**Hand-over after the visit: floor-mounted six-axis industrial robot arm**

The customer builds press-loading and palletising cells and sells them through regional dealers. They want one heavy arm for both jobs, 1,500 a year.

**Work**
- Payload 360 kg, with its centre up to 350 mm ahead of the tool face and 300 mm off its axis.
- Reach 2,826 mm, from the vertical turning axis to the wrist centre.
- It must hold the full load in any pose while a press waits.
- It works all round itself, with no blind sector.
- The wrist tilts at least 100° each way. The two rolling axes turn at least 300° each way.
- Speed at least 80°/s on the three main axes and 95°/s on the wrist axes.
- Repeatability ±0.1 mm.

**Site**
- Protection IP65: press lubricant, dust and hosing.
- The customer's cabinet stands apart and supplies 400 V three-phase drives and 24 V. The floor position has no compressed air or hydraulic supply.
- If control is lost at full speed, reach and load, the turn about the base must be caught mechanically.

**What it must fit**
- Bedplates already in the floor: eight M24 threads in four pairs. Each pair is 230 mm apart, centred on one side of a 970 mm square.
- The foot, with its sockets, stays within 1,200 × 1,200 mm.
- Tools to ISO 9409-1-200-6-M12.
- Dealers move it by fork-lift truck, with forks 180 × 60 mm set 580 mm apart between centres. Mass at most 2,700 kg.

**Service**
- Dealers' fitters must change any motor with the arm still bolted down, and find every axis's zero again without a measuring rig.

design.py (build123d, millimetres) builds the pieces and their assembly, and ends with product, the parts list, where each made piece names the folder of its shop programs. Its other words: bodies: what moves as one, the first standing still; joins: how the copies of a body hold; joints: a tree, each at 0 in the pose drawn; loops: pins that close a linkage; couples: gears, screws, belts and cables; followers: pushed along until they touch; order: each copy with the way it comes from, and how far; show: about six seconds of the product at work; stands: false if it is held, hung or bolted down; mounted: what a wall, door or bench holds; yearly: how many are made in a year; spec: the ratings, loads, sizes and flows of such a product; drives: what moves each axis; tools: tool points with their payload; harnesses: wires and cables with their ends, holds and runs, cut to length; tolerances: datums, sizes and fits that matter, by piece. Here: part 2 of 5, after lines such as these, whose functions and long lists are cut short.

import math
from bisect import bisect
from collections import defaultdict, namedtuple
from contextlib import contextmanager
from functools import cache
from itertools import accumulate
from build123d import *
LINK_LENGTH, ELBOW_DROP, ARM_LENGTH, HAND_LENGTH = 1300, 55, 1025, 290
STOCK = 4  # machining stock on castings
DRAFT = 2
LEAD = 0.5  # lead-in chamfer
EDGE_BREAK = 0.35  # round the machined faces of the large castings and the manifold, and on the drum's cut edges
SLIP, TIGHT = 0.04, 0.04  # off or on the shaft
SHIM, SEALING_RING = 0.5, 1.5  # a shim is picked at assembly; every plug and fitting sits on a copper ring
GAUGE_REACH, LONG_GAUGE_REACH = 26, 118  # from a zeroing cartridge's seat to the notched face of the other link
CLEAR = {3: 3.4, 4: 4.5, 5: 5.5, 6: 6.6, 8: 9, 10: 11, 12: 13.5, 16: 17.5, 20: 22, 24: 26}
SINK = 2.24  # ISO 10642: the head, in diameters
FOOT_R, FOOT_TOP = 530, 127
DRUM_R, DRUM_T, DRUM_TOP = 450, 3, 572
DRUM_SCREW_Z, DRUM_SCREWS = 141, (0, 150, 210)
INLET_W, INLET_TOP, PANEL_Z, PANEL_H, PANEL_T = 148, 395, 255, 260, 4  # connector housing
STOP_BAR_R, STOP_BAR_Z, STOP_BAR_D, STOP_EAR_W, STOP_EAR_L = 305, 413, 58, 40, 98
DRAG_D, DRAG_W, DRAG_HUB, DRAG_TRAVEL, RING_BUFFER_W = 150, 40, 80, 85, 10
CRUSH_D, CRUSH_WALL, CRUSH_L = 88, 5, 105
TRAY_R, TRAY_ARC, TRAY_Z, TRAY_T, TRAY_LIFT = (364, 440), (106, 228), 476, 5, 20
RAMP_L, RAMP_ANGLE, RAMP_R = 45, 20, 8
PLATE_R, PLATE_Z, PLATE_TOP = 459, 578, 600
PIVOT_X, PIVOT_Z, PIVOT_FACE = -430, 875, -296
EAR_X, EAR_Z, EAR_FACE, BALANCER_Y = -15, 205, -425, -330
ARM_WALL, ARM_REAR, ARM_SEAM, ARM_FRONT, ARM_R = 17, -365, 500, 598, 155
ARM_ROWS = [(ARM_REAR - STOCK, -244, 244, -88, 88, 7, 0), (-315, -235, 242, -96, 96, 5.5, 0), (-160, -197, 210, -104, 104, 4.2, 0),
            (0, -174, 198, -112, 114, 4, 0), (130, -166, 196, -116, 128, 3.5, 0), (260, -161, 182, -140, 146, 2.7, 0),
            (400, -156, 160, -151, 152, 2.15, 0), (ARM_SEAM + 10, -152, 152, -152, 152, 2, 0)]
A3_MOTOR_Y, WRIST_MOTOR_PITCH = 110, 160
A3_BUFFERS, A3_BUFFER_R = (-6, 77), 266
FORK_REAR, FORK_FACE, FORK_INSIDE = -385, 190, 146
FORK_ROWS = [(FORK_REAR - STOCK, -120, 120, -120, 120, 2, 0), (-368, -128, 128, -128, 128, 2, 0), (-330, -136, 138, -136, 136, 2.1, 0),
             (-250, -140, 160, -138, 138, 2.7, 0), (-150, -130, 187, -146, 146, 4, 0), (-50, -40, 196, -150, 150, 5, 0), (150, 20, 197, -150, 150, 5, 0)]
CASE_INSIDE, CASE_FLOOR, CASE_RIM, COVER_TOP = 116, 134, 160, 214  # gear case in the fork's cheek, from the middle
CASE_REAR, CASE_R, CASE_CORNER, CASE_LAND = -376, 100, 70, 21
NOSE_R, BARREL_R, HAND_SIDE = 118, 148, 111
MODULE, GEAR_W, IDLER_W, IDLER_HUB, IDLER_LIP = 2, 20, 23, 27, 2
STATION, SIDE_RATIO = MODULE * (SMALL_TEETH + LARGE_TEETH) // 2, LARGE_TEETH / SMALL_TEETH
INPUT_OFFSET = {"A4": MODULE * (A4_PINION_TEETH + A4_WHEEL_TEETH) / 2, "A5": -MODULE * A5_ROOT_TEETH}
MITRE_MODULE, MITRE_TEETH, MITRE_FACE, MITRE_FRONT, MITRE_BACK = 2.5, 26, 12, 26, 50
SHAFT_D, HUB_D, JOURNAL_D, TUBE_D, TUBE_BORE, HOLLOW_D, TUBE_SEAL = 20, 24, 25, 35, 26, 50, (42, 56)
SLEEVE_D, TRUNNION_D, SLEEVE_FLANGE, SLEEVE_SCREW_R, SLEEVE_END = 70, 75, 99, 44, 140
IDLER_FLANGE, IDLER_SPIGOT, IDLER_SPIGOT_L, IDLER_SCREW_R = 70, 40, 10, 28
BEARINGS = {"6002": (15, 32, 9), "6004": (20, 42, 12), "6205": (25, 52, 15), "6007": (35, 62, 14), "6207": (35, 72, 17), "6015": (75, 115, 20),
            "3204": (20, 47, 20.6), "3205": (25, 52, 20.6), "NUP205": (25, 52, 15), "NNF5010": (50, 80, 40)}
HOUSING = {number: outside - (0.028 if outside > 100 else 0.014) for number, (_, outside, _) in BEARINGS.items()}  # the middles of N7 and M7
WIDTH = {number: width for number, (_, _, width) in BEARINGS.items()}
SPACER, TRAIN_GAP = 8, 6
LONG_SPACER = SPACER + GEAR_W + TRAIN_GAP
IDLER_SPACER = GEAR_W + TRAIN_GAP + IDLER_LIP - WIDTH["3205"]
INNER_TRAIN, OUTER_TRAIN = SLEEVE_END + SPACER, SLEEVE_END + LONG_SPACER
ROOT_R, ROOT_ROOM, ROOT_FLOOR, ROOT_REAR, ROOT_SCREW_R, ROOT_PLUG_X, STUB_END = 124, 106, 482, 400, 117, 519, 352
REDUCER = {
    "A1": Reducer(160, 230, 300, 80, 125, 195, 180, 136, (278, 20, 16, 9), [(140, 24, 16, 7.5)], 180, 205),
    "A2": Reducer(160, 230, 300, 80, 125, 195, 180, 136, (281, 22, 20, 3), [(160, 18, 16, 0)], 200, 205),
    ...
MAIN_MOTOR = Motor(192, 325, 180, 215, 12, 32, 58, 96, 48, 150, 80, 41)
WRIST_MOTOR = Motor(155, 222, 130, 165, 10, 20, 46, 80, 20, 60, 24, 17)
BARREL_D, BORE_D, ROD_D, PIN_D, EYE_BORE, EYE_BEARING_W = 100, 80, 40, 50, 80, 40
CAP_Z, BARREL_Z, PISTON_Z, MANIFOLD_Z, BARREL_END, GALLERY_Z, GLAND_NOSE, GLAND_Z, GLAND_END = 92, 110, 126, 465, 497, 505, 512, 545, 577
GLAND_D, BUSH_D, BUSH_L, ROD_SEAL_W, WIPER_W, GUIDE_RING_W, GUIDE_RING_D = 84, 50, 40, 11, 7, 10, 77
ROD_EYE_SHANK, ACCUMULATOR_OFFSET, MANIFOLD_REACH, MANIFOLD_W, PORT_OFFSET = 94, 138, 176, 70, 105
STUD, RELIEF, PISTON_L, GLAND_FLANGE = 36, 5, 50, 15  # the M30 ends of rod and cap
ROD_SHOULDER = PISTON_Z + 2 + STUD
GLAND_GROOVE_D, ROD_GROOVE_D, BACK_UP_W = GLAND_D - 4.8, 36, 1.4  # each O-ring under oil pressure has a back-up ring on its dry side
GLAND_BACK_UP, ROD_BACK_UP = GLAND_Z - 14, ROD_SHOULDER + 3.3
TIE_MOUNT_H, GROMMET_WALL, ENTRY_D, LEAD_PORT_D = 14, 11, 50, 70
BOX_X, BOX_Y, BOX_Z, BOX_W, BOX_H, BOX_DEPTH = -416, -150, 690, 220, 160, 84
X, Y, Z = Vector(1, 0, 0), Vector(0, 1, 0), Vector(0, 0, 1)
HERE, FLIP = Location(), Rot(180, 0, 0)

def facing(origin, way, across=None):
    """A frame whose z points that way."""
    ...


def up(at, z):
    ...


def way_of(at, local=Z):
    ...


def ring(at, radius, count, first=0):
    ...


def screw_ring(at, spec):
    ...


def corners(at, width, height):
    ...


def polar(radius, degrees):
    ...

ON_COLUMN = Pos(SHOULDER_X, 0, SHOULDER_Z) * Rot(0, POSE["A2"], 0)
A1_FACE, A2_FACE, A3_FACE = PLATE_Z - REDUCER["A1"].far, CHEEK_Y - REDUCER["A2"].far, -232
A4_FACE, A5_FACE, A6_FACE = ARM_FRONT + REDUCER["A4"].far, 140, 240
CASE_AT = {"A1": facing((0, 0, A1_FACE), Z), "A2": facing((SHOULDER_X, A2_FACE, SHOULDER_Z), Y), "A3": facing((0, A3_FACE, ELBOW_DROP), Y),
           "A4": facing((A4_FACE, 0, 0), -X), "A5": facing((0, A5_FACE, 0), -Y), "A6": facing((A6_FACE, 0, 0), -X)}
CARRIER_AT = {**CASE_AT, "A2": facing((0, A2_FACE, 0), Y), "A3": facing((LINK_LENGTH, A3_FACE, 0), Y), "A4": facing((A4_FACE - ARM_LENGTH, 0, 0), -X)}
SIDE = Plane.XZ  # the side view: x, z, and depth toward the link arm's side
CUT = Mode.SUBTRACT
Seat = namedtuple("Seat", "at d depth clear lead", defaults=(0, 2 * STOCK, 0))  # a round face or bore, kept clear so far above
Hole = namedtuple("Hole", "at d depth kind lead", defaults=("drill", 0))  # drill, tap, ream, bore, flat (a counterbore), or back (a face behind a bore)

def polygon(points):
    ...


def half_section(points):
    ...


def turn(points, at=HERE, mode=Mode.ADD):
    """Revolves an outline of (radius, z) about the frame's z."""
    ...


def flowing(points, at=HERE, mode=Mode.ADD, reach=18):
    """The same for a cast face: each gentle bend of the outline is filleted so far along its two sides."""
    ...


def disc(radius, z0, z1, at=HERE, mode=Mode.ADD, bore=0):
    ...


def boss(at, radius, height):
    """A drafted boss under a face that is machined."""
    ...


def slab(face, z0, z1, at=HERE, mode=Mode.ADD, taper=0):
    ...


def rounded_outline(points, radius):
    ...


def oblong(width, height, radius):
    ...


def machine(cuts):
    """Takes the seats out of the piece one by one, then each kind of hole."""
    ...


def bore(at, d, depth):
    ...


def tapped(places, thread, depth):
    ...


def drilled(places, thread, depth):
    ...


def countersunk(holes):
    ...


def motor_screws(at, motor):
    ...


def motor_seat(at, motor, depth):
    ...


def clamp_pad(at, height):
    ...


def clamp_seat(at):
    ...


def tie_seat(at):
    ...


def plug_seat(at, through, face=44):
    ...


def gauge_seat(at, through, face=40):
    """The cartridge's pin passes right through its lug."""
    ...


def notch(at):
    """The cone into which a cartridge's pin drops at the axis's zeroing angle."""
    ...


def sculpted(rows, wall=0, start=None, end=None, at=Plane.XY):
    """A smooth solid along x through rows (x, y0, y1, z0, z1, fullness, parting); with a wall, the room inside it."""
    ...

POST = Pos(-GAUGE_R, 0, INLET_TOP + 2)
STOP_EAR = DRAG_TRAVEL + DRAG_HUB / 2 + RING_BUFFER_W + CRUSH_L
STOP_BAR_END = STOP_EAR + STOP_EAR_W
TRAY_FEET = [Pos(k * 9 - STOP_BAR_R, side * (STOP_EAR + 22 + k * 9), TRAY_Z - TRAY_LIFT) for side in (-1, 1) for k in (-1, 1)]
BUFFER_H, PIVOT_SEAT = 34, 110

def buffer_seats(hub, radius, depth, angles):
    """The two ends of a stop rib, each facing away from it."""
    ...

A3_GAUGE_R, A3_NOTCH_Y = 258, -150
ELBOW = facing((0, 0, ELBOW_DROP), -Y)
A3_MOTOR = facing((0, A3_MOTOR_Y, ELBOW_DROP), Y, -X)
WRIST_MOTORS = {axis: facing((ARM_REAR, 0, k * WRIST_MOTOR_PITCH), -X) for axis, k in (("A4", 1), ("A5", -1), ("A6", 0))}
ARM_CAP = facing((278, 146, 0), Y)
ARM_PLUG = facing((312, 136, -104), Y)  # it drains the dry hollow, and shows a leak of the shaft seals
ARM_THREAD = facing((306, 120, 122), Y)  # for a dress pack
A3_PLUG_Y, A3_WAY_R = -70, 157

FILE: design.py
A3_PLUGS = [facing((0, A3_PLUG_Y, 270), Z), facing((0, A3_PLUG_Y, -176), -Z)]  # filler and drain, drilled to the floor of the pot
ROOT_PORTS = [facing((ROOT_PLUG_X, 0, side * (ARM_R - 2)), Z * side) for side in (1, -1)]  # capped holes over the A4 oil plugs
A3_GAUGE = ELBOW * Rot(0, 0, 256.5) * Pos(A3_GAUGE_R, 0, -A3_NOTCH_Y - GAUGE_REACH) * FLIP
ARM_CLAMP = facing((285, -55, 182), Z, Y)
ARM_TIES = [facing((112, 72, 192), Z, -X), facing((-70, 76, 192), Z, -X), facing((-212, 106, 70), Y, -Z)]
A3_BUFFER_SEATS = buffer_seats(ELBOW, A3_BUFFER_R, 186, A3_BUFFERS)


@cache
def arm_casting():
    front, a3 = facing((0, 0, 0), X), REDUCER["A3"]
    face = -A3_FACE - a3.far + STOCK
    with BuildPart() as part:
        add(sculpted(ARM_ROWS, at=SIDE))
        turn([(0, ARM_SEAM - 3), (ARM_R - 5, ARM_SEAM - 3), (ARM_R, ARM_SEAM + 2), (ARM_R, 552), (ARM_R - 2, 555), (ARM_R, 558), (ARM_R, ARM_FRONT + STOCK),
              (0, ARM_FRONT + STOCK)], front)
        add(sculpted([(ARM_REAR + 30, *ARM_ROWS[1][1:]), *ARM_ROWS[2:]], ARM_WALL, at=SIDE), mode=CUT)
        turn([(0, ARM_SEAM), (131, ARM_SEAM), (131, 540), (122, 552), (122, ARM_FRONT + 10), (0, ARM_FRONT + 10)], front, CUT)
        # pot of the A3 reducer, and the oil-tight tube for its input shaft
        flowing([(0, 60), (170, 60), (204, 72), (212, 98), (a3.flange, 110), (a3.flange + 2, face), (0, face)], ELBOW)
        # the motor's pad is cored down to the wall's thickness, and has a boss behind each screw
        pilot, floor = MAIN_MOTOR.pilot / 2 - STOCK, STOCK - 12
        slab(oblong(204, 204, 24), floor - ARM_WALL, STOCK, A3_MOTOR)
        for at in motor_screws(A3_MOTOR, MAIN_MOTOR):
            turn([(0, -20), (16, -20), (13, -34), (0, -34)], at)
        turn([(0, 2 * STOCK), (pilot, 2 * STOCK), (pilot - 2, floor), (0, floor)], A3_MOTOR, CUT)
        disc(37, -A3_MOTOR_Y + 10, 70, ELBOW)
        for at in A3_PLUGS:
            boss(at, 17, abs(at.position.Z - ELBOW_DROP) - A3_WAY_R + 14)
        turn([(0, -130), (27, -130), (27, 84), (a3.body - 14, 84), (a3.body - STOCK, 90), (a3.body - STOCK, 180), (0, 180)], ELBOW, CUT)
        for at in WRIST_MOTORS.values():  # cored small, so that the webs round them feed the wall's corners
            disc(WRIST_MOTOR.pilot / 2 - 3 * STOCK, -40, 10, at, CUT)
        for angle, side, tip in zip(A3_BUFFERS, (1, -1), (294, 330)):
            crest = [(tip - 6, 30 * side), (tip - 36, 62 * side)]
            horn = polygon([(200, 0), (tip, 0), *crest, polar(215, 28 * side)])
            slab(horn.fillet_2d(35, [horn.vertices().sort_by_distance(p)[0] for p in crest]), 117, 163, ELBOW * Rot(0, 0, angle))
            pocket = [(246, 11 * side), (tip - 12, 11 * side), (tip - 18, 29 * side), (tip - 42, 52 * side), polar(246, 17 * side)]
            slab(rounded_outline(pocket, 5), 114, 124, ELBOW * Rot(0, 0, angle), CUT, 15)
            slab(polygon([(196, 0), (280, 0), (274, 18 * side), (196, 18 * side)]), 92, 126, ELBOW * Rot(0, 0, angle))
            slab(polygon([(241, 0), (292, 0), (286, 28 * side), polar(243, 14 * side)]), 150, 208, ELBOW * Rot(0, 0, angle))
        boss(ARM_CAP, 56, 20)
        disc(36, -40, 10, ARM_CAP, CUT)
        boss(ARM_PLUG, 19, 42)
        boss(ARM_THREAD, 9, 22)
        slab(rounded_outline([(-70, -112), (17, -12), (17, 12), (-44, 62), (-70, 0)], 8), -22, 0, A3_GAUGE)  # web of the zeroing cartridge
        slab(rounded_outline([(-225, -186), (-338, -218), (-348, -172), (-245, -148)], 14), -78, -97, SIDE.location, taper=DRAFT)  # pad for the rating plate
        clamp_pad(ARM_CLAMP, 34)
        for at, height in zip(ARM_TIES, (30, 36, 12)):
            boss(at, 17, height)
    return part.part


def arm_cuts():
    a3, a4 = REDUCER["A3"], REDUCER["A4"]
    side, front = up(CASE_AT["A3"], a3.far) * FLIP, up(CASE_AT["A4"], a4.far) * FLIP
    return [Seat(side, 2 * a3.flange + 8), bore(side, 2 * a3.body, 85), *tapped(screw_ring(side, a3.case_ring), 16, 38),
            Seat(A3_MOTOR, 274, clear=12), *motor_seat(A3_MOTOR, MAIN_MOTOR, 12), Seat(ARM_CAP, 120), bore(ARM_CAP, 80, 30),
            *plug_seat(ARM_PLUG, 56), Seat(ARM_THREAD, 24), *tapped([ARM_THREAD], 8, 12), Hole(up(A3_GAUGE, -22) * FLIP, 10, 26, "tap"),
            Seat(front, 2 * ARM_R + 8), bore(front, 2 * a4.body, 58), *tapped(screw_ring(front, a4.case_ring), 10, 23),
            Seat(WRIST_MOTORS["A6"], 540), *[cut for at in WRIST_MOTORS.values() for cut in motor_seat(at, WRIST_MOTOR, 32)],
            *[cut for at in A3_PLUGS for cut in plug_seat(at, abs(at.position.Z - ELBOW_DROP) - A3_WAY_R)], *[Hole(at, 12, 10) for at in ring(up(side, -85), A3_WAY_R, 2, 90)],
            *[cut for at in ROOT_PORTS for cut in (Seat(at, 44), bore(at, 32, 26))],
            *clamp_seat(ARM_CLAMP), *[cut for at in ARM_TIES for cut in tie_seat(at)], *tapped(A3_BUFFER_SEATS, 8, 15)]


def make_arm():
    with BuildPart() as part:
        add(arm_casting())
        machine(arm_cuts())
    return part.part


# ================================================================ wrist fork and its cover
STATIONS = [facing((-k * STATION, 0, 0), -Y) for k in range(4)]  # tilt axis, idlers, A6 bevel, A5 bevel
FORK_PLATE, PLATE_BORE = facing((0, FORK_FACE, 0), Y), 70  # the way to the tilt shaft's end screw
PLATE_SCREWS = ring(FORK_PLATE, 52, 4, 45)
A5_SCREWS = [up(at * FLIP, FORK_FACE - A5_FACE) for spec in REDUCER["A5"].carrier_rings for at in screw_ring(CARRIER_AT["A5"], spec)]
IDLER_SCREWS = ring(HERE, IDLER_SCREW_R, 6, 30)
FORK_PLUGS = [facing((-154, FORK_FACE - 2, 0), Y), facing((-285, 0, -130), -Z)]  # filler and drain of bevel room and gear case
A4_GAUGE, A5_GAUGE = facing((-393, -CASE_RIM, 0), -Y), facing((116, -HAND_SIDE - GAUGE_REACH, 0), -Y)  # each over its notch at 0
FORK_THREAD = FORK_PLATE * Rot(0, 0, 34) * Pos(130, 0, -10)  # for a dress pack
FORK_PAD = facing((-188, 180, 0), Vector(*polar(1, 106)), Vector(*polar(1, 16)))  # for the wrist's number plate
COVER_SCREWS = [up(STATIONS[0], CASE_RIM) * Pos(x, side * z) * Rot(0, 0, side * outward) for side in (-1, 1)
                for x, z, outward in (*((*polar(89, a), a) for a in (22, 68)), *((-50 - 85 * k, 89, 90) for k in range(4)), (-364, 42, 168))]
CARRIER_PAD = REDUCER["A5"].carrier + 2
PAD_BEVEL = 1.5  # cast on the pad's rim, which no chamfer mill reaches between the cheeks
PILOT_Z = -35  # the nose bearing of the A6 input shaft, from its bevel's apex
PILOT = facing((-2 * STATION - PILOT_Z, 0, 0), -X)
# The throat is dished. The tilting housing meets a pad in it at 120.5 degrees and has squeezed it 10 mm at 123.5, which takes the 440 J
# of hand, rated load and rotor at full speed; metal would meet at 126
THROAT_X, THROAT_ANGLE, THROAT_FLOOR, THROAT_LIP = -139, 130, 140, 25
A5_PAD, A5_PAD_PLATE, A5_PAD_SCREWS = (50, 130, 20), 3, [Pos(10, side * 52) for side in (-1, 1)]
THROAT_FACES = [Pos(THROAT_X, 0, 0) * Rot(turned, 0, 0) * Rot(0, -THROAT_ANGLE, 0) * FLIP for turned in (0, 180)]
A5_BUFFER_SEATS = [at * Pos(95, 0) for at in THROAT_FACES]


def case_outline(inset):
    """The gear case seen from the side."""
    rear, r = CASE_REAR + inset, CASE_R - inset
    with BuildSketch() as sketch:
        with BuildLine():
            Polyline((0, r), (rear, r), (rear, -r), (0, -r))
            ThreePointArc((0, -r), (r, 0), (0, r))
        make_face()
        fillet(sketch.vertices().group_by(Axis.X)[0], max(CASE_CORNER - inset, 6))
    return sketch.face()


def sleeve_screws(at):
    return ring(at, SLEEVE_SCREW_R, 4, 45)


def sleeve_seat(at, depth, d=SLEEVE_D):
    floor = up(at, CASE_FLOOR)
    return [Seat(floor, SLEEVE_FLANGE + 5), bore(floor, d, depth), *tapped(sleeve_screws(floor), 5, 11.5)]


@cache
def fork_casting():
    with BuildPart() as part:
        add(sculpted(FORK_ROWS, end=(150, "y")))
        knee = THROAT_FACES[0] * Pos(THROAT_FLOOR, 0)
        upper = [(at.position.X, at.position.Z) for at in (knee * Rot(0, THROAT_LIP, 0).inverse() * Pos(95, 0), knee)]
        upper.insert(0, (200, upper[0][1]))
        throat = [*upper, (THROAT_X, 0), *((x, -z) for x, z in upper[::-1])]
        slab(rounded_outline(throat, 20), -FORK_INSIDE, 200, SIDE.location, CUT)
        turn([(0, -FORK_INSIDE + 1), (BARREL_R + 6, -FORK_INSIDE + 1), (BARREL_R + 6, -48), (BARREL_R - 4, -28), (0, -28)], STATIONS[0], CUT)
        slab(case_outline(0), CASE_INSIDE, CASE_RIM + STOCK, STATIONS[0])
        slab(oblong(150, 150, 56), 70, CASE_INSIDE + 2, STATIONS[3] * Pos(4, 0))
        slab(case_outline(CASE_LAND), CASE_FLOOR + STOCK, CASE_RIM + 10, STATIONS[0], CUT)
        turn([(0, STOCK), (CARRIER_PAD - PAD_BEVEL - STOCK, STOCK), (CARRIER_PAD, -PAD_BEVEL), (CARRIER_PAD, -12), (0, -12)], CARRIER_AT["A5"])
        turn([(0, STOCK), (124, STOCK), (132, -16), (0, -16)], FORK_PLATE)
        # room of the two bevel pairs
        for rear, front, high, near, far in ((-345, -160, 78, -22, 64), (-344, -174, 77, -84, -20), (-292, -175, 64, -118, -80)):
            roof = [(front, 15), (-186, 41), (-262, high), (rear, high)]
            slab(rounded_outline([(x, -z) for x, z in roof[::-1]] + roof, 16), near, far, SIDE.location, CUT)
        disc(31, -50, 20, CARRIER_AT["A4"], CUT)
        for k, d in ((0, TRUNNION_D), (2, SLEEVE_D), (3, SLEEVE_D)):
            disc(d / 2 - STOCK, 50, 150, STATIONS[k], CUT)
        disc(31, -70, 20, FORK_PLATE, CUT)
        disc(21, -7, 0, PILOT)
        disc(13, -10.5, 1, PILOT, CUT)
        boss(FORK_PLUGS[0], 17, 14)
        slab(oblong(20, 80, 4), 0, -8, FORK_PAD, taper=-2 * DRAFT)
        slab(oblong(40, 20, 9), -21, STOCK, A4_GAUGE * Pos(10, 0))
        slab(oblong(44, 26, 12), -21, STOCK, A5_GAUGE * Pos(-9, 0))
    return part.part


def fork_cuts():
    a4 = REDUCER["A4"]
    rear, end = CARRIER_AT["A4"], facing((FORK_REAR, 0, 0), -X)
    floor = up(STATIONS[1], CASE_FLOOR)
    return [Seat(end, 260), bore(end, 2 * a4.carrier, 5), bore(rear, HOUSING["6207"], WIDTH["6207"]), Seat(rear, 69.5, 38),
            *tapped(screw_ring(rear, a4.carrier_rings[0]), 10, 21), Hole(PILOT, HOUSING["6002"], WIDTH["6002"], "bore"),
            Seat(up(STATIONS[0], CASE_RIM) * Pos((CASE_REAR + CASE_R) / 2, 0), 540), *sleeve_seat(STATIONS[0], 20, TRUNNION_D), *sleeve_seat(STATIONS[2], 72),
            *sleeve_seat(STATIONS[3], 72), Seat(floor, IDLER_FLANGE + 4), bore(floor, IDLER_SPIGOT, IDLER_SPIGOT_L + 1), *tapped([floor * at for at in IDLER_SCREWS], 5, 11.5),
            *[Hole(up(STATIONS[2], CASE_FLOOR + STOCK) * Pos(-STATION / 2, side * 62), 16, 76) for side in (-1, 1)], *tapped(COVER_SCREWS, 6, 14),
            *gauge_seat(A4_GAUGE, 21)[1:], *gauge_seat(A5_GAUGE, 21, 28),
            Seat(FORK_PLATE, 266, clear=10), bore(FORK_PLATE, PLATE_BORE, 56), *[Hole(at, 18, 11, "flat") for at in A5_SCREWS], *drilled(A5_SCREWS, 10, 54),
            *tapped(PLATE_SCREWS, 5, 12), Hole(up(FORK_THREAD, 17), 18, 17, "flat"), *tapped([FORK_THREAD], 8, 12),
            *plug_seat(FORK_PLUGS[0], 20, 40)[:2], Hole(up(FORK_PLUGS[0], -16) * Pos(-4, 0) * Rot(0, 22, 0), 6, 70), *plug_seat(FORK_PLUGS[1], 54, 32),
            *tapped([seat * at for seat in A5_BUFFER_SEATS for at in A5_PAD_SCREWS], 6, 14.5)]


def make_wrist_fork():
    with BuildPart() as part:
        add(fork_casting())
        disc(CARRIER_PAD + 1, 0, 2 * STOCK, CARRIER_AT["A5"], CUT)
        machine(fork_cuts())
    return part.part


@cache
def cover_casting():
    rise = COVER_TOP - CASE_RIM
    with BuildPart() as part:
        loft([up(STATIONS[0], CASE_RIM + z) * case_outline(inset) for z, inset in ((-2, 0), (16, 2), (32, 8), (44, 19), (51, 35), (rise, 56))])
        loft([up(STATIONS[0], CASE_RIM + z) * case_outline(inset) for z, inset in ((-3, CASE_LAND), (33, CASE_LAND + 2), (42, 34), (46, 52))], ruled=True, mode=CUT)
        for at in COVER_SCREWS:  # scallops for the screw heads
            slab(Pos(10, 0) * key_outline(13, 33), 19, rise + 2, at, CUT, -DRAFT)
    return part.part


def cover_cuts():
    return [Seat(up(STATIONS[0], CASE_RIM) * Pos((CASE_REAR + CASE_R) / 2, 0) * FLIP, 500),
            *[Hole(up(at, 46), 12, 28, "flat") for at in COVER_SCREWS], *drilled([at * FLIP for at in COVER_SCREWS], 6, 21)]


def make_wrist_cover():
    with BuildPart() as part:
        add(cover_casting())
        machine(cover_cuts())
    return part.part


# ================================================================ tilting housing
NOSE = facing((0, 0, 0), X)
HAND_PLUGS = [facing((172, 120, 0), Y), facing((0, -40, -116), -Z)]  # filler and drain: the A5 and A6 reducers and the bevels share one bath
A5_NOTCH = up(A5_GAUGE, -GAUGE_REACH)
SKIRT_R = 111  # of the tool flange
A6_GAUGE = facing((238, -SKIRT_R - GAUGE_REACH, 0), -Y)  # over the flange's notch at A6 = 0
TILT_SEAL_W = 10
TILT_BEARING = HAND_SIDE - TILT_SEAL_W - 1 - WIDTH["6015"]


@cache
def hand_casting():
    side, front = A5_FACE - REDUCER["A5"].far + STOCK, A6_FACE - REDUCER["A6"].far + STOCK
    with BuildPart() as part:
        flowing([(0, -side), (BARREL_R, -side), (BARREL_R, -52), (BARREL_R - 6, -34), (BARREL_R - 20, -22), (112, -12), (108, 80), (98, 104), (84, HAND_SIDE + STOCK),
                 (0, HAND_SIDE + STOCK)], STATIONS[0])
        flowing([(0, 0), (96, 0), (109, 90), (112, 150), (NOSE_R, 180), (NOSE_R, front), (0, front)], NOSE)
        turn([(0, -130), (122, -130), (122, -47), (88, -47), (84, 56), (72, 72), (49, 72), (49, 130), (0, 130)], STATIONS[0], CUT)
        turn([(0, 60), (31, 60), (31, CASE_FLOOR + STOCK), (60, CASE_FLOOR + STOCK), (64, 154), (92, 154), (92, 220), (0, 220)], NOSE, CUT)
        boss(HAND_PLUGS[0], 15, 14)
        boss(HAND_PLUGS[1], 19, 14)
        boss(A5_NOTCH, 11, 8)
        finger = [(158, 0), (250, 0), (250, -14), (194, -14), (194, -28), (146, -28)]
        slab(polygon([(x, A6_GAUGE.position.Y - z - STOCK * (z == 0)) for x, z in finger]), -13, 13)
    return part.part


def hand_cuts():
    a5, a6 = REDUCER["A5"], REDUCER["A6"]
    side, front, far = up(CASE_AT["A5"], a5.far) * FLIP, up(CASE_AT["A6"], a6.far) * FLIP, up(STATIONS[0], HAND_SIDE)
    return [Seat(side, 2 * BARREL_R + 6, clear=16), bore(side, 2 * a5.body, 57), *tapped(screw_ring(side, a5.case_ring), 8, 19), *plug_seat(HAND_PLUGS[0], 26, 36),
            Seat(far, 264), bore(far, HOUSING["6015"], HAND_SIDE - TILT_BEARING), Seat(far, 105, 41), notch(A5_NOTCH),
            Seat(A6_GAUGE * Pos(-34, 0), 110), *gauge_seat(A6_GAUGE, 14)[1:2],
            Seat(front, 2 * NOSE_R + 6), bore(front, 2 * a6.body, 47), *tapped(screw_ring(front, a6.case_ring), 8, 19), *sleeve_seat(NOSE, 60),
            *[Hole(at, 12, 112) for at in ring(up(front, -47), 70, 2, 90)], *plug_seat(HAND_PLUGS[1], 34)]


def make_tilting_housing():
    with BuildPart() as part:
        add(hand_casting())
        machine(hand_cuts())
    return part.part


# ================================================================ wrist root
ARM_AXIS = facing((0, 0, 0), X, Z)
PINION_AXES = {axis: facing((0, 0, z), X, Z) for axis, z in INPUT_OFFSET.items()}
ROOT_FRONT, ROOT_BACK = A4_FACE - REDUCER["A4"].length, ROOT_FLOOR - 12
ROOT_SCREWS = ring(up(ARM_AXIS, ROOT_BACK) * FLIP, ROOT_SCREW_R, 8, 22.5)

@cache
def root_casting():
    with BuildPart() as part:
        turn([(0, ROOT_BACK - 2), (ROOT_R + 3.5, ROOT_BACK - 2), (ROOT_R + 2, ROOT_FRONT + 2), (ROOT_ROOM - 2, ROOT_FRONT + 2), (ROOT_ROOM - 3.5, ROOT_FLOOR + 2),
              (0, ROOT_FLOOR + 2)], ARM_AXIS)
        high, low = INPUT_OFFSET.values()
        slab(oblong(high - low + 76, 76, 36), ROOT_BACK, ROOT_REAR - 2, ARM_AXIS * Pos((high + low) / 2, 0), taper=1)
        for at, r in ((ARM_AXIS, 14.5), *((at, 21) for at in PINION_AXES.values())):
            turn([(0, ROOT_REAR - 5), (r, ROOT_REAR - 5), (r - 2, ROOT_BACK - 2), (r, ROOT_FLOOR + 5), (0, ROOT_FLOOR + 5)], at, CUT)
    return part.part


ROOT_DOWELS = [up(ARM_AXIS, ROOT_FRONT) * Rot(0, 0, a) * Pos(ROOT_SCREW_R - 2, 0) for a in (90, 260)]
ROOT_PLUGS = [facing((ROOT_PLUG_X, 0, side * (ROOT_R - 2)), Z * side) for side in (1, -1)]  # filler and drain of the A4 reducer and the root's gears
CARRIER_SCREWS = ring(HERE, 28, 4, 45)
CARRIER_SPIGOT, CARRIER_T, END_SHIM, TAIL_NEEDLE = 6, 8, 2, (30, 37, 16)
TAIL_SEAT = TAIL_NEEDLE[1] - 0.02  # N6
A6_BEARING, PINION_BEARING = ROOT_REAR + CARRIER_SPIGOT + END_SHIM, ROOT_REAR + 11


def root_cuts():
    front, floor, rear = up(ARM_AXIS, ROOT_FRONT), (lambda at: up(at, ROOT_FLOOR)), (lambda at: up(at, ROOT_REAR) * FLIP)
    half = (ROOT_FLOOR - ROOT_REAR) / 2 + 1
    return [Seat(front, 264), Seat(front, 2 * ROOT_ROOM, ROOT_FRONT - ROOT_FLOOR),
            bore(floor(ARM_AXIS), TAIL_SEAT, TAIL_NEEDLE[2] + 2 * LEAD), *[cut for at in PINION_AXES.values() for cut in (bore(floor(at), HOUSING["NUP205"], WIDTH["NUP205"]), Seat(floor(at), 46, half))],
            *[Hole(at, 6, 10, "ream") for at in ROOT_DOWELS], *[cut for at in ROOT_PLUGS for cut in (Seat(at, 28), Hole(at, 18, 20, "tap"))],
            Seat(rear(ARM_AXIS), 240), bore(rear(ARM_AXIS), HOUSING["6004"], A6_BEARING + WIDTH["6004"] + END_SHIM - ROOT_REAR), Seat(rear(ARM_AXIS), 33, 68),
            *[cut for at in PINION_AXES.values() for cut in (bore(rear(at), HOUSING["6205"], PINION_BEARING + WIDTH["6205"] - ROOT_REAR), Seat(rear(at), 46, half))],
            *tapped([rear(ARM_AXIS) * at for at in CARRIER_SCREWS], 5, 11),
            *[Hole(up(at, 3), 12, 3, "flat") for at in ROOT_SCREWS], *drilled([up(at, ROOT_BACK - ROOT_FRONT) * FLIP for at in ROOT_SCREWS], 6, ROOT_FRONT - ROOT_BACK + 2)]


def make_wrist_root():
    with BuildPart() as part:
        add(root_casting())
        disc(ROOT_R + 5, ROOT_BACK - 3, ROOT_FRONT + 3, ARM_AXIS, CUT, ROOT_R)
        machine(root_cuts())
    return part.part


# ================================================================ resolver box
BOX_FLOOR, BOARD_LIFT, BOARD_X, BOARD_W, BOARD_H, BOARD_T, LID_T = 7, 22, -46, 88, 132, 1.6, 3
BOARD_SCREWS = corners(Pos(BOARD_X, 0, BOARD_LIFT), BOARD_W - 26, BOARD_H - 10)
LID_SCREWS = [*corners(Pos(0, 0, BOX_DEPTH), BOX_W - 22, BOX_H - 18),
              *[Pos(10, side * (BOX_H / 2 - 9), BOX_DEPTH) for side in (-1, 1)]]  # the last two stand just beside the board's way in
LID_BOSS, GASKET_T, LID_GAP = 8.5, 1.5, 1  # a washer at each screw sets the squeeze
BOX_ENTRY = facing((BOX_W / 2 + 2, 0, 42), X)


@cache
def box_casting():
    with BuildPart() as part:
        slab(oblong(BOX_W, BOX_H, 14), BOX_DEPTH + 2, -2, taper=1.5)
        slab(oblong(BOX_W - 12, BOX_H - 12, 9), BOX_DEPTH + 2, BOX_FLOOR, mode=CUT, taper=1.5)
        for at in LID_SCREWS:
            turn([(0, 2), (LID_BOSS - 1, 2), (LID_BOSS - 1, -18), (3, -24), (0, -24)], at)
        for at in BOARD_SCREWS:
            turn([(0, 2), (4.5, 2), (6, BOX_FLOOR - BOARD_LIFT - 1), (0, BOX_FLOOR - BOARD_LIFT - 1)], at)
        disc(ENTRY_D / 2 + 7, -GROMMET_WALL, 0, BOX_ENTRY)
        disc(ENTRY_D / 2, -14, 2, BOX_ENTRY, CUT)
    return part.part


def box_cuts():
    return [Seat(FLIP, 280), *drilled(corners(FLIP, 110, 100), 6, BOX_FLOOR), Seat(Pos(0, 0, BOX_DEPTH), 280), *tapped(LID_SCREWS, 5, 12),
            *[Seat(at, 16) for at in BOARD_SCREWS], *tapped(BOARD_SCREWS, 3, 8)]


def make_resolver_box():
    with BuildPart() as part:
        add(box_casting())
        machine(box_cuts())
    return part.part


# ================================================================ sheet pieces and the board
# Two size 24B frames of six modules each. A main motor takes two 2-pole modules, a wrist motor one 4-pole, and three brakes share a 6-pole
POWER_INLETS = {"X30": (Pos(-26, -45), ("A1", "A2", "A4")), "X32": (Pos(26, -45), ("A3", "A5", "A6"))}
DATA_INLET, EARTH_STUD = Pos(-24, 62), Pos(30, 62)
INLET_SCREWS = [*(screw for at, _ in POWER_INLETS.values() for screw in corners(at, 32, 130)), *corners(DATA_INLET, 28, 28)]
BOARD_HOLES = [(at.position.X - BOARD_X, at.position.Y) for at in BOARD_SCREWS]
BOARD_SOCKETS = [(BOARD_W / 2 - 12.88, (3 - k) * 16) for k in range(6)]  # resolvers: Nano-Fit 2.5 headers 2x5, each with two pegs
SUPPLY_SOCKET = (BOARD_W / 2 - 9.5, -48)  # 24 V and data: a Micro-Fit 3.0 header 2x3 with one peg; neither plug enters the other's header


def on_drum(angle, z, radius=DRUM_R):
    return Rot(0, 0, angle) * facing((radius, 0, z), X)


# The drum's two shells come off sideways, for the cable loop
# middle: an angle; width: along the mean radius; windows: (angle, z, width, height); holes: (angle, z, diameter)
Rolled = namedtuple("Rolled", "radius thick middle width z0 z1 windows holes cuts", defaults=((), (), ()))
DRUM_GIRTH, DRUM_SEAM, STRAP_R = math.pi * (2 * DRUM_R - DRUM_T), 1.5, DRUM_R - DRUM_T - 0.15
SEAM_SPREAD, SEAM_SCREW_Z = 2, (180, 530)


def seam_screws(middle):
    return [(middle + side * (90 - SEAM_SPREAD), z) for side in (-1, 1) for z in SEAM_SCREW_Z]


def drum_shell(middle, *windows):
    slots = [(middle + 22.5 * (k - 3.5), DRUM_TOP - 14, 44, 4) for k in range(8)]
    holes = [(a, DRUM_SCREW_Z, CLEAR[8]) for a in DRUM_SCREWS if abs(a - middle) < 90] + [(a, z, 6) for a, z in seam_screws(middle)]
    return Rolled(DRUM_R, DRUM_T, middle, DRUM_GIRTH / 2 - DRUM_SEAM, FOOT_TOP + 2, DRUM_TOP, [*slots, *windows], holes)


ROLLED = {"Front drum shell": drum_shell(0), "Rear drum shell": drum_shell(180, (180, 0, INLET_W + 8, 2 * INLET_TOP + 8)),
          "Drum strap": Rolled(STRAP_R, 8, 0, 60, 165, 545, cuts=tapped([on_drum(side * SEAM_SPREAD, z, STRAP_R) for side in (-1, 1) for z in SEAM_SCREW_Z], 5, 10))}


def make_rolled(name):
    s = ROLLED[name]
    half = lambda width: math.degrees(width / (2 * s.radius - s.thick))
    wall = [(s.radius - s.thick, s.z0), (s.radius, s.z0), (s.radius, s.z1), (s.radius - s.thick, s.z1)]
    with BuildPart() as part:
        revolve(Rot(0, 0, s.middle - half(s.width)) * half_section(wall), Axis.Z, 2 * half(s.width))
        for angle, z, width, height in s.windows:
            slab(polygon([(0, 0), *(polar(2 * s.radius, angle + side * half(width)) for side in (-1, 1))]), z - height / 2, z + height / 2, mode=CUT)
        if s.radius == DRUM_R:
            chamfer(part.faces().filter_by(GeomType.CYLINDER).edges(), EDGE_BREAK)
        machine([*(Hole(on_drum(angle, z), d, s.thick + 1, "flat") for angle, z, d in s.holes), *s.cuts])
    return part.part


def plate(outline, thickness, holes, windows=()):
    with BuildPart() as part:
        slab(outline, 0, thickness)
        for window in windows:
            slab(window, 0, thickness, mode=CUT)
        for at, d in holes:
            disc(d / 2, 0, thickness, Pos(at.position.X, at.position.Y), CUT)
    return part.part


def make_connector_panel():
    holes = [(at, CLEAR[6]) for at in corners(HERE, INLET_W - 26, PANEL_H - 30)] + [(at, 4) for at in INLET_SCREWS] + [(DATA_INLET, 27), (EARTH_STUD, CLEAR[8])]
    return plate(oblong(INLET_W - 4, PANEL_H + 10, 10), PANEL_T, holes, [at * oblong(36, 113, 3) for at, _ in POWER_INLETS.values()])


# at each end of the tray: x runs on along the ramp, y points up, z across
TRAY_ENDS = [Rot(0, 0, angle) * facing((sum(TRAY_R) / 2, 0, TRAY_Z), X * side, Y * side) for angle, side in zip(TRAY_ARC, (-1, 1))]
TRAY_SCREWS = [up(at, TRAY_LIFT + TRAY_T) for at in TRAY_FEET]


def make_cable_tray():
    (inner, outer), top = TRAY_R, TRAY_Z + TRAY_T
    half, sink = (outer - inner) / 2, 5 * SINK / 2
    edge = polygon([(0, RAMP_R + y, z) for y, z in ((0, -half), (TRAY_T, -half), (TRAY_T, half), (0, half))])
    with BuildPart() as part:
        revolve(Rot(0, 0, TRAY_ARC[0]) * half_section([(inner, TRAY_Z), (outer, TRAY_Z), (outer, top), (inner, top)]), Axis.Z, TRAY_ARC[1] - TRAY_ARC[0])
        for bend in (end * Pos(0, -RAMP_R) for end in TRAY_ENDS):
            revolve(bend * edge, Axis(bend.position, -way_of(bend)), RAMP_ANGLE)
            ramp = bend * Rot(0, 0, -RAMP_ANGLE)
            extrude(ramp * edge, RAMP_L, dir=way_of(ramp, X))
        for at in TRAY_SCREWS:
            turn([(0, 0), (sink, 0), (CLEAR[5] / 2, CLEAR[5] / 2 - sink), (CLEAR[5] / 2, -TRAY_T), (0, -TRAY_T)], at, CUT)
    return part.part


def make_resolver_box_lid():
    return plate(oblong(BOX_W, BOX_H, 14), LID_T, [(at, CLEAR[5]) for at in LID_SCREWS])


def make_lid_gasket():
    with BuildPart() as part:
        slab(oblong(BOX_W, BOX_H, 14), 0, GASKET_T)
        pad_x, pad_y = (abs(v) - LID_BOSS for v in tuple(LID_SCREWS[0].position)[:2])
        for width, height in ((2 * pad_x, BOX_H - 14), (BOX_W - 14, 2 * pad_y)):
            slab(oblong(width, height, 2), 0, GASKET_T, mode=CUT)
        for at in LID_SCREWS[4:]:  # pads round the screws of the long sides
            disc(LID_BOSS, -BOX_DEPTH, GASKET_T - BOX_DEPTH, at)
        for at in LID_SCREWS:
            disc(5.1, -BOX_DEPTH, 0, at, CUT)
    return part.part


def make_resolver_board():
    pegs = [(Pos(x + 9.68, y + side * 5), 1.7) for x, y in BOARD_SOCKETS for side in (-1, 1)]
    return plate(oblong(BOARD_W, BOARD_H, 2), BOARD_T, [(Pos(*at), 3.2) for at in BOARD_HOLES] + pegs + [(Pos(*SUPPLY_SOCKET) * Pos(4.32, 0), 3)])


# ================================================================ turned pieces
# outside, inside: steps of (diameter, up to z); clips: (shaft, z where the ring begins); keys: (shaft, middle z); cones: {(diameter, z of an edge): (depth, length)}
Round = namedtuple("Round", "start outside inside clips keys cuts cones", defaults=((), (), (), (), {}))
CLIP = {20: (19, 1.2, 23.8), 24: (22.9, 1.2, 28.6), 25: (23.9, 1.2, 29.6), 35: (33, 1.5, 40.8), 50: (47, 2, 57.2)}  # DIN 471: groove, thickness, outside
BORE_CLIP = {47: (49.5, 1.75, 40.7), 52: (55, 2, 45.6)}  # DIN 472: groove, thickness, inside
KEY = {20: (6, 6, 3.5, 20, "A"), 24: (8, 7, 4, GEAR_W, "B")}  # DIN 6885: width, height, depth in the shaft, length, form
SEAT, JOURNAL, TUBE_SEAT, TRUNNION_SEAT = SHAFT_D + 0.012, JOURNAL_D + 0.012, TUBE_D + 0.015, TRUNNION_D + 0.012  # m6 and k6
NOSE_SEAT, TAIL_TRACK = BEARINGS["6002"][0] + 0.01, TAIL_NEEDLE[0] - 0.006  # k6 and h6
SLEEVE_SEAT, TRUNNION_TRACK, TUBE_TRACK = SLEEVE_D - 0.01, TRUNNION_D - 0.02, TUBE_SEAL[0] - 0.008  # h6; g6, on which the 6015 floats; h6 under the seals
NEEDLE_SEAT = TUBE_BORE - 0.018  # N6, from which a drawn cup has its roundness and its hold
MITRE_SEAT, GEAR_SEAT = SHAFT_D + TIGHT, HUB_D + TIGHT  # keyed gears are shrunk on: the fit alone carries 200 N m, over twice the peak
# Tubes, motor shafts and couplings have side-fit splines to JIS D 2001 (NF E 22-141), whose flanks bear under 45 MPa at peak; the hob runs out in a neck.
# Shafts have fit b where they are pushed together inside a housing, and fit d where a gear or coupling is pressed on at the bench
SPLINE_MODULE, SPLINE_ANGLE, SPLINE_TEETH, RUN_OUT = 1.25, 20, {20: 14, 32: 24, 35: 26, 50: 38}, 12
SPLINE_PLAY, PRESSED_SPLINES = {"hub": 0, "b": 0.03, "d": -0.01}, ("Tilt tube", "A5 input tube", "A6 drive shaft")
SPLINE_D, SPLINE_ROOT, SPLINE_BORE = ({shaft: shaft - modules * SPLINE_MODULE for shaft in SPLINE_TEETH} for modules in (0.2, 2.4, 2))
NECK_D = {20: 16.8, 35: 31.8}
LIP_CONE, BORE_CONE = (1.2, 3.5), (2, 5.5)  # 20 degree lead-ins for seals
SHAFT_NOSE, STUB_L, NEEDLE_W, SEAL_W, THIN_SEAL_W = MITRE_FRONT - 4, 26, 16, 7, 4
MITRE_KEY, INNER_KEY, OUTER_KEY = (MITRE_FRONT + MITRE_BACK) / 2, INNER_TRAIN + GEAR_W / 2, OUTER_TRAIN + GEAR_W / 2
INNER_END, OUTER_END, SHAFT_TAIL = INNER_TRAIN + GEAR_W, OUTER_TRAIN + GEAR_W, 5
TRAIN_END, IDLER_END, TILT_TUBE_END = OUTER_END + SHAFT_TAIL, OUTER_TRAIN + IDLER_HUB, INNER_END + 4
OUTER_BEARING = {"A6 cross shaft": INNER_END + IDLER_SPACER, "Idler pin": INNER_TRAIN + WIDTH["3205"] + IDLER_SPACER}
TILT_SHAFT_TIP, TILT_SCREW_GRIP = -84, 18
A5_APEX, A6_APEX = ARM_LENGTH - 3 * STATION, ARM_LENGTH - 2 * STATION
A5_WHEEL, A4_WHEEL = ROOT_FLOOR + SPACER, ROOT_FLOOR + LONG_SPACER
TUBE_BEARING, TUBE_WHEEL, TUBE_END = A5_APEX - A4_FACE - WIDTH["6207"], A5_APEX - A5_WHEEL - GEAR_W, A5_APEX - ROOT_FLOOR + TAIL_NEEDLE[2] + 2
A6_NEEDLE, TILT_NEEDLE = STATION + SHAFT_NOSE + 1, TILT_TUBE_END - 2 - NEEDLE_W
MOTOR_STUB_END, COUPLING_D, COUPLING_L, END_PLAY = ARM_REAR + WRIST_MOTOR.stub, 32, 60, 2
FUNNEL, SET_SCREW = (4, 4), (5, 6)  # the mouth of a cup or coupling, and the screw that keeps it on its motor
DRIVE_SHAFT = (MOTOR_STUB_END + END_PLAY, STUB_END - END_PLAY)
ROD_SEAL_Z, BREATHER = GLAND_NOSE + BUSH_L + 1, Pos(39, 0, CAP_Z) * FLIP
GUIDE_RINGS, PISTON_SEAL_Z = (PISTON_Z + 4, PISTON_Z + PISTON_L - 4 - GUIDE_RING_W), PISTON_Z + 21
PIN_REACH = math.dist((PIVOT_X, PIVOT_Z), tuple((ON_COLUMN * Pos(EAR_X, 0, EAR_Z)).position)[::2])
ROD_END = round(PIN_REACH) - ROD_EYE_SHANK
FLANGE_FACE, FLANGE_RECESS = Pos(0, 0, HAND_LENGTH), 125
FLANGE_SCREWS = screw_ring(FLANGE_FACE, REDUCER["A6"].carrier_rings[0])
TOOL_HOLES = ring(FLANGE_FACE, 100, 12, 90)
FORCING_HOLES = countersunk(tapped(ring(up(FLANGE_FACE, -10), 52, 4), 8, HAND_LENGTH - A6_FACE - 7))  # to press the flange off its pilot
A6_NOTCH = notch(NOSE.inverse() * up(A6_GAUGE, -GAUGE_REACH))
GLAND_SCREWS = ring(Pos(0, 0, GLAND_Z), 57, 8, 22.5)
INNER_RING = 58  # shoulder for the bearing of an eye
EAR_DEPTH = BALANCER_Y - EAR_FACE - EYE_BEARING_W / 2
PIVOT_SHOULDER = PIVOT_FACE - BALANCER_Y - EYE_BEARING_W / 2


def leading_spline(shaft, end):
    return [(SPLINE_D[shaft], end), (NECK_D[shaft], end + RUN_OUT)]


def trailing_spline(shaft, start, end):
    return [(NECK_D[shaft], start), (SPLINE_D[shaft], end)]


def bevel_shaft(tail, clip, *keys):
    """From its mitre gear through two bearings."""
    return Round(SHAFT_NOSE, [(MITRE_SEAT, MITRE_BACK + LEAD), (JOURNAL, MITRE_BACK + WIDTH["6205"]), (30, SLEEVE_END - WIDTH["6205"]), *tail],
                 clips=[(20, MITRE_FRONT - CLIP[20][1]), clip], keys=[(20, MITRE_KEY), *keys])


def pinion_shaft(gear):
    return Round(STUB_END, [*leading_spline(20, STUB_END + STUB_L), (JOURNAL, PINION_BEARING + WIDTH["6205"]), (30, ROOT_FLOOR - WIDTH["NUP205"]),
                            (JOURNAL, gear - LEAD), (GEAR_SEAT, gear + GEAR_W + SHAFT_TAIL)],
                 clips=[(25, PINION_BEARING - CLIP[25][1]), (24, gear + GEAR_W)], keys=[(24, gear + GEAR_W / 2)], cones={(JOURNAL, STUB_END + STUB_L + RUN_OUT): LIP_CONE})


def sleeve(bearing, outside, *nose, **words):
    seat, width = HOUSING[bearing], WIDTH[bearing]
    return Round(MITRE_BACK, [*nose, (outside, CASE_FLOOR + SHIM), (SLEEVE_FLANGE, SLEEVE_END)],
                 [(seat, MITRE_BACK + width), (round(seat) - 6, SLEEVE_END - width), (seat, SLEEVE_END)],
                 cuts=drilled(sleeve_screws(Pos(0, 0, SLEEVE_END)), 5, SLEEVE_END - CASE_FLOOR), **words)


TURNED = {
    "A5 cross shaft": bevel_shaft([(JOURNAL, OUTER_TRAIN - LEAD), (GEAR_SEAT, TRAIN_END)], (24, OUTER_END), (24, OUTER_KEY)),
    "A6 cross shaft": bevel_shaft([(JOURNAL, INNER_TRAIN - LEAD), (GEAR_SEAT, INNER_END - LEAD), (SEAT, IDLER_END)],
                                  (20, OUTER_BEARING["A6 cross shaft"] + WIDTH["3204"]), (24, INNER_KEY)),
    "A6 bevel shaft": bevel_shaft([(JOURNAL, SLEEVE_END + 8), *trailing_spline(20, SLEEVE_END + 8 + RUN_OUT, 194)], (25, SLEEVE_END)),
    "A4 pinion shaft": pinion_shaft(A4_WHEEL),
    "A5 pinion shaft": pinion_shaft(A5_WHEEL),
    # its six screws keep the flange shut up to 600 N m; both idlers at peak give 220
    "Idler pin": Round(CASE_FLOOR - IDLER_SPIGOT_L, [(IDLER_SPIGOT - 0.02, CASE_FLOOR), (IDLER_FLANGE, SLEEVE_END), (31, INNER_TRAIN),
                                                     (JOURNAL, INNER_TRAIN + WIDTH["3205"] - LEAD), (SEAT, IDLER_END)],
                       clips=[(20, OUTER_BEARING["Idler pin"] + WIDTH["3204"])], cuts=drilled([up(at, SLEEVE_END) for at in IDLER_SCREWS], 5, SLEEVE_END - CASE_FLOOR)),
    # an end screw draws it against the floor of the A5 reducer's input, whose ball bearing locates it both ways
    "Tilt shaft": Round(TILT_SHAFT_TIP, [*leading_spline(20, -54), (SEAT, TILT_TUBE_END - 1.5), (GEAR_SEAT, TRAIN_END)],
                        clips=[(24, OUTER_TRAIN - CLIP[24][1]), (24, OUTER_END)], keys=[(24, OUTER_KEY)], cones={(SEAT, RUN_OUT - 54): LIP_CONE},
                        cuts=tapped([Pos(0, 0, TILT_SHAFT_TIP) * FLIP], 6, 14)),
    "Tilt tube": Round(SHAFT_NOSE, [*leading_spline(35, MITRE_BACK - RUN_OUT), (TUBE_SEAT, MITRE_BACK + WIDTH["6007"]), (TUBE_TRACK, SLEEVE_END - WIDTH["6007"]),
                                    (TUBE_SEAT, SLEEVE_END + 3), *trailing_spline(35, SLEEVE_END + 3 + RUN_OUT, TILT_TUBE_END)],
                       [(TUBE_BORE, SHAFT_NOSE + 1 + THIN_SEAL_W), (TUBE_BORE - 2, TILT_NEEDLE), (NEEDLE_SEAT, TILT_TUBE_END)],
                       clips=[(35, MITRE_FRONT - CLIP[35][1]), (35, INNER_END)], cones={(TUBE_TRACK, MITRE_BACK + WIDTH["6007"]): LIP_CONE}),
    "A5 input tube": Round(SHAFT_NOSE, [*leading_spline(35, MITRE_BACK - RUN_OUT), (42, TUBE_BEARING - SHIM), (TUBE_SEAT, TUBE_WHEEL - 4 - RUN_OUT),
                                        *trailing_spline(35, TUBE_WHEEL - 4, TUBE_WHEEL + GEAR_W + 4), (TAIL_TRACK, TUBE_END)],
                           [(NEEDLE_SEAT, SHAFT_NOSE + NEEDLE_W + THIN_SEAL_W + 2), (TUBE_BORE - 2, TUBE_END)],
                           clips=[(35, MITRE_FRONT - CLIP[35][1]), (35, TUBE_BEARING + WIDTH["6207"] + SHIM), (35, TUBE_WHEEL - CLIP[35][1]), (35, TUBE_WHEEL + GEAR_W)],
                           cones={(TUBE_SEAT, TUBE_WHEEL - 4 - RUN_OUT): LIP_CONE}),
    # its nose places the bevel, by a shim; a second shim at the rear bearing takes up the length of fork, reducer and root
    "A6 input shaft": Round(PILOT_Z - WIDTH["6002"], [(NOSE_SEAT, PILOT_Z + SHIM), (19, SHAFT_NOSE), (MITRE_SEAT, MITRE_BACK + LEAD), (SEAT, A6_APEX - STUB_END - STUB_L - RUN_OUT),
                                                      *trailing_spline(20, A6_APEX - STUB_END - STUB_L, A6_APEX - STUB_END)],
                            clips=[(20, MITRE_FRONT - CLIP[20][1]), (20, A6_APEX - A6_BEARING), (20, A6_APEX - A6_BEARING - WIDTH["6004"] - CLIP[20][1]), (20, MITRE_BACK)],
                            keys=[(20, MITRE_KEY)], cones={(SEAT, A6_APEX - STUB_END - STUB_L - RUN_OUT): LIP_CONE}),
    "A6 drive shaft": Round(DRIVE_SHAFT[0], [*leading_spline(20, DRIVE_SHAFT[0] + COUPLING_L / 2 - RUN_OUT), (25, DRIVE_SHAFT[1] - COUPLING_L / 2),
                                             *trailing_spline(20, DRIVE_SHAFT[1] - COUPLING_L / 2 + RUN_OUT, DRIVE_SHAFT[1])]),
    "Bevel sleeve": sleeve("6205", SLEEVE_SEAT),
    "Trunnion": sleeve("6007", TRUNNION_SEAT, (TRUNNION_TRACK, CASE_INSIDE - 2), cones={(TRUNNION_TRACK, MITRE_BACK): BORE_CONE}),
    "Seal carrier": Round(-CARRIER_SPIGOT, [(BEARINGS["6004"][1] - 0.05, 0), (68, CARRIER_T)], [(32, CARRIER_T - SEAL_W - LEAD), (35, CARRIER_T)],
                          cuts=drilled([up(at, CARRIER_T) for at in CARRIER_SCREWS], 5, CARRIER_T)),
    "Spacer": Round(0, [(31, SPACER)], [(JOURNAL_D + 0.2, SPACER)]),
    "Long spacer": Round(0, [(31, LONG_SPACER)], [(JOURNAL_D + 0.2, LONG_SPACER)]),
    "Idler spacer": Round(0, [(28, IDLER_SPACER)], [(SHAFT_D + 0.2, IDLER_SPACER)]),
    "Tube spacer": Round(0, [(41, SPACER)], [(TUBE_D + 0.2, SPACER)]),
    "A5 plate": Round(-12, [(PLATE_BORE - 0.2, 0), (134, 5)], cuts=drilled(ring(Pos(0, 0, 5), 52, 4, 45), 5, 5)),
    # ISO 9409-1-200-6-M12: recess 125 H7, pin hole 12 H7; five more M12 stand between the six
    "Tool flange": Round(A6_FACE - 15, [(2 * SKIRT_R, HAND_LENGTH - 22), (250, HAND_LENGTH)],
                         [(196, A6_FACE - 6), (2 * REDUCER["A6"].carrier, A6_FACE), (80, HAND_LENGTH - 10), (FLANGE_RECESS, HAND_LENGTH)],
                         cuts=[*FORCING_HOLES, A6_NOTCH, *countersunk(Hole(at, 18, 16, "flat") for at in FLANGE_SCREWS), *drilled(FLANGE_SCREWS, 10, HAND_LENGTH - A6_FACE),
                               *countersunk([*tapped(TOOL_HOLES[1:], 12, 20), Hole(TOOL_HOLES[0], 12, 14, "ream")])]),
    "Pivot pin": Round(-PIVOT_SEAT - 10, [(80, -PIVOT_SEAT), (70 + 2 * TIGHT, PIVOT_SHOULDER - 3), (INNER_RING, PIVOT_SHOULDER),
                                          (PIN_D - 0.02, PIVOT_SHOULDER + EYE_BEARING_W - 1)],
                       cuts=tapped([Pos(0, 0, PIVOT_SHOULDER + EYE_BEARING_W - 1)], 16, 26)),
    "Stop bar": Round(-STOP_BAR_END, [(STOP_BAR_D - SLIP, STOP_EAR + 1), (STOP_BAR_D + 2 * TIGHT, STOP_BAR_END)]),
    "Drag stop": Round(-DRAG_HUB / 2, [(CRUSH_D, -DRAG_W / 2), (DRAG_D, DRAG_W / 2), (CRUSH_D, DRAG_HUB / 2)], [(STOP_BAR_D + 0.5, DRAG_HUB / 2)]),
    "Crush tube": Round(0, [(CRUSH_D, CRUSH_L)], [(CRUSH_D - 2 * CRUSH_WALL, CRUSH_L - CRUSH_WALL), (STOP_BAR_D + 0.5, CRUSH_L)]),
    "Zeroing post": Round(-30, [(16, -10), (20 - 0.02, 0), (30, PLATE_Z - POST.position.Z)],
                          cuts=[notch(Pos(0, 0, PLATE_Z - POST.position.Z)), Hole(facing((15, 0, 30), X), 8, 31)]),  # the cross hole takes a tommy bar
    "Pivot cap": Round(0, [(INNER_RING, 12), (148, 26)], [(CLEAR[16], 12), (36, 26)]),
    "Ear pin": Round(-EAR_DEPTH - EYE_BEARING_W - 43, [(PIN_D - SLIP, 0.2 - EAR_DEPTH), (INNER_RING, 3 - EAR_DEPTH), (62 - SLIP, 0), (120, 14)],
                     cuts=[*countersunk(Hole(at, 15, 7, "flat") for at in ring(Pos(0, 0, 14), 46, 6)), *drilled(ring(Pos(0, 0, 14), 46, 6), 8, 14)]),
    # its rear end is bevelled for a half-V weld through the whole wall: 45 MPa at 330 bar
    "Cylinder barrel": Round(BARREL_Z, [(BARREL_D, BARREL_END)], [(BORE_D, BARREL_END)], cones={(BARREL_D, BARREL_Z): (8, 8), (BORE_D, BARREL_END): BORE_CONE}),
    "Cylinder cap": Round(CAP_Z - STUD, [(30, CAP_Z), (BARREL_D, BARREL_Z), (BORE_D - 0.2, BARREL_Z + 10)], cuts=[Hole(Pos(35, 0, BARREL_Z + 10), 5, 20), *tapped([BREATHER], 8, 9)]),
    "Piston rod": Round(ROD_SHOULDER - STUD, [(30, ROD_SHOULDER), (ROD_D - SLIP, ROD_END), (30, ROD_END + STUD)], cones={(ROD_D - SLIP, ROD_END): (1.5, 5)}),
    "Piston": Round(PISTON_Z, [(BORE_D - 0.6, PISTON_Z + PISTON_L)], [(30, ROD_SHOULDER), (ROD_D, PISTON_Z + PISTON_L)]),
    # from the oil outward: bronze bush, rod seal, a land that doesn't touch, wiper
    "Gland": Round(GLAND_NOSE, [(GLAND_D - SLIP, GLAND_Z), (132, GLAND_Z + GLAND_FLANGE), (76, GLAND_END)],
                   [(BUSH_D, ROD_SEAL_Z + ROD_SEAL_W), (ROD_D + 0.5, GLAND_END - WIPER_W), (BUSH_D, GLAND_END)],
                   cuts=drilled([up(at, GLAND_FLANGE) for at in GLAND_SCREWS], 8, GLAND_FLANGE), cones={(BUSH_D, GLAND_NOSE): LIP_CONE}),
}
# further grooves: (outside diameter, root diameter, from z, to z): seals, guide rings and thread reliefs
TRUNNION_RING = CASE_INSIDE + 6
GROOVES = {"Piston": [(BORE_D, 70, PISTON_SEAL_Z, PISTON_SEAL_Z + 8), *[(BORE_D, GUIDE_RING_D, z, z + GUIDE_RING_W) for z in GUIDE_RINGS]],
           "Gland": [(GLAND_D, GLAND_GROOVE_D, GLAND_BACK_UP - 4, GLAND_BACK_UP + BACK_UP_W)],
           "Trunnion": [(TRUNNION_D, TRUNNION_D - 4, TRUNNION_RING - 1.7, TRUNNION_RING + 1.7)],
           "Cylinder cap": [(30, 27, CAP_Z - RELIEF, CAP_Z)], "Zeroing post": [(16, 13, -10 - RELIEF, -10)],
           "Piston rod": [(30, 27, ROD_SHOULDER - RELIEF, ROD_SHOULDER), (ROD_D, ROD_GROOVE_D, ROD_BACK_UP, ROD_BACK_UP + BACK_UP_W + 3.4), (30, 27, ROD_END, ROD_END + RELIEF)]}


def grooves(name):
    return GROOVES.get(name, []) + [(d, CLIP[d][0], z - 0.05, z + CLIP[d][1] + 0.05) for d, z in TURNED[name].clips]


def splines(name):
    """(size, from z, to z) of each splined step."""
    spec = TURNED[name]
    starts = [spec.start, *(z for _, z in spec.outside)]
    return [(shaft, z0, z1) for z0, (d, z1) in zip(starts, spec.outside) for shaft in NECK_D if d == SPLINE_D[shaft]]


def stepped(start, steps, side, cones={}):
    """The (radius, z) line of a stepped outside (side 1) or bore (side -1), with its edges broken."""
    line, z = [], start
    for k, (d, end) in enumerate(steps):
        for j, at, way in ((k - 1, z, 1), (k + 1, end, -1)):
            rise = 2 * LEAD if not 0 <= j < len(steps) else (d - steps[j][0]) * side / 2 if steps[j][0] else 0
            deep, long = cones.get((d, at), (LEAD, LEAD))
            line += [(d / 2 - side * deep, at), (d / 2, at + way * long)][::way] if d and rise > 0.8 else [(d / 2, at)]
        z = end
    return line


def key_outline(width, length):
    with BuildSketch() as sketch:
        SlotOverall(length, width)
    return sketch.face()


def key_seat(shaft, z):
    """The floor of a keyway on a shaft's +x side."""
    return facing((shaft / 2 - KEY[shaft][2], 0, z), X, Z)


def keyway_length(shaft):
    width, _, _, length, form = KEY[shaft]
    return length + width * (form == "B")


def hub_keyway(shaft):
    width, height, deep, *_ = KEY[shaft]
    return width + 0.02, shaft / 2 - deep + height + 0.3


def keyed_bore(shaft, z0, z1):
    width, reach = hub_keyway(shaft)
    turn([(0, z0), *stepped(z0, [(shaft, z1)], -1), (0, z1)], mode=CUT)
    slab(polygon([(0, -width / 2), (reach, -width / 2), (reach, width / 2), (0, width / 2)]), z0, z1, mode=CUT)


def half_tooth(module, teeth, pressure_angle, backlash, r):
    """Half the angle of an involute tooth at that radius."""
    pitch = module * teeth / 2
    involute = lambda r: math.tan(a := math.acos(min(pitch * math.cos(math.radians(pressure_angle)) / r, 1))) - a
    return (math.pi * module / 2 - backlash) / (2 * pitch) + involute(pitch) - involute(r)


def toothed_outline(teeth, side):
    """Teeth all round, with one on +x; side is a flank of five radii, each with the tooth's half angle there."""
    edges = []
    for k in range(teeth):
        rise, fall, after = ([polar(r, 360 * j / teeth + sign * math.degrees(a)) for r, a in side] for j, sign in ((k, -1), (k, 1), (k + 1, -1)))
        edges += [Edge.make_three_point_arc(*rise[::2]), Edge.make_line(rise[-1], fall[-1]), Edge.make_three_point_arc(*fall[::-2]), Edge.make_line(fall[0], after[0])]
    return Face(Wire(edges))


def spline_name(shaft, fit):
    return f"spline JIS D 2001 {shaft} x {SPLINE_TEETH[shaft]} x {SPLINE_MODULE}" + ("" if fit == "hub" else f" fit {fit}")


def spline_fit(name):
    return "d" if name in PRESSED_SPLINES else "b"


def spline_thinning(shaft, fit):
    """How much thinner than half a pitch the shaft's tooth is: its fit, less the standard's profile shift."""
    return SPLINE_PLAY[fit] - (shaft - SPLINE_MODULE * (SPLINE_TEETH[shaft] + 0.4)) * math.tan(math.radians(SPLINE_ANGLE))
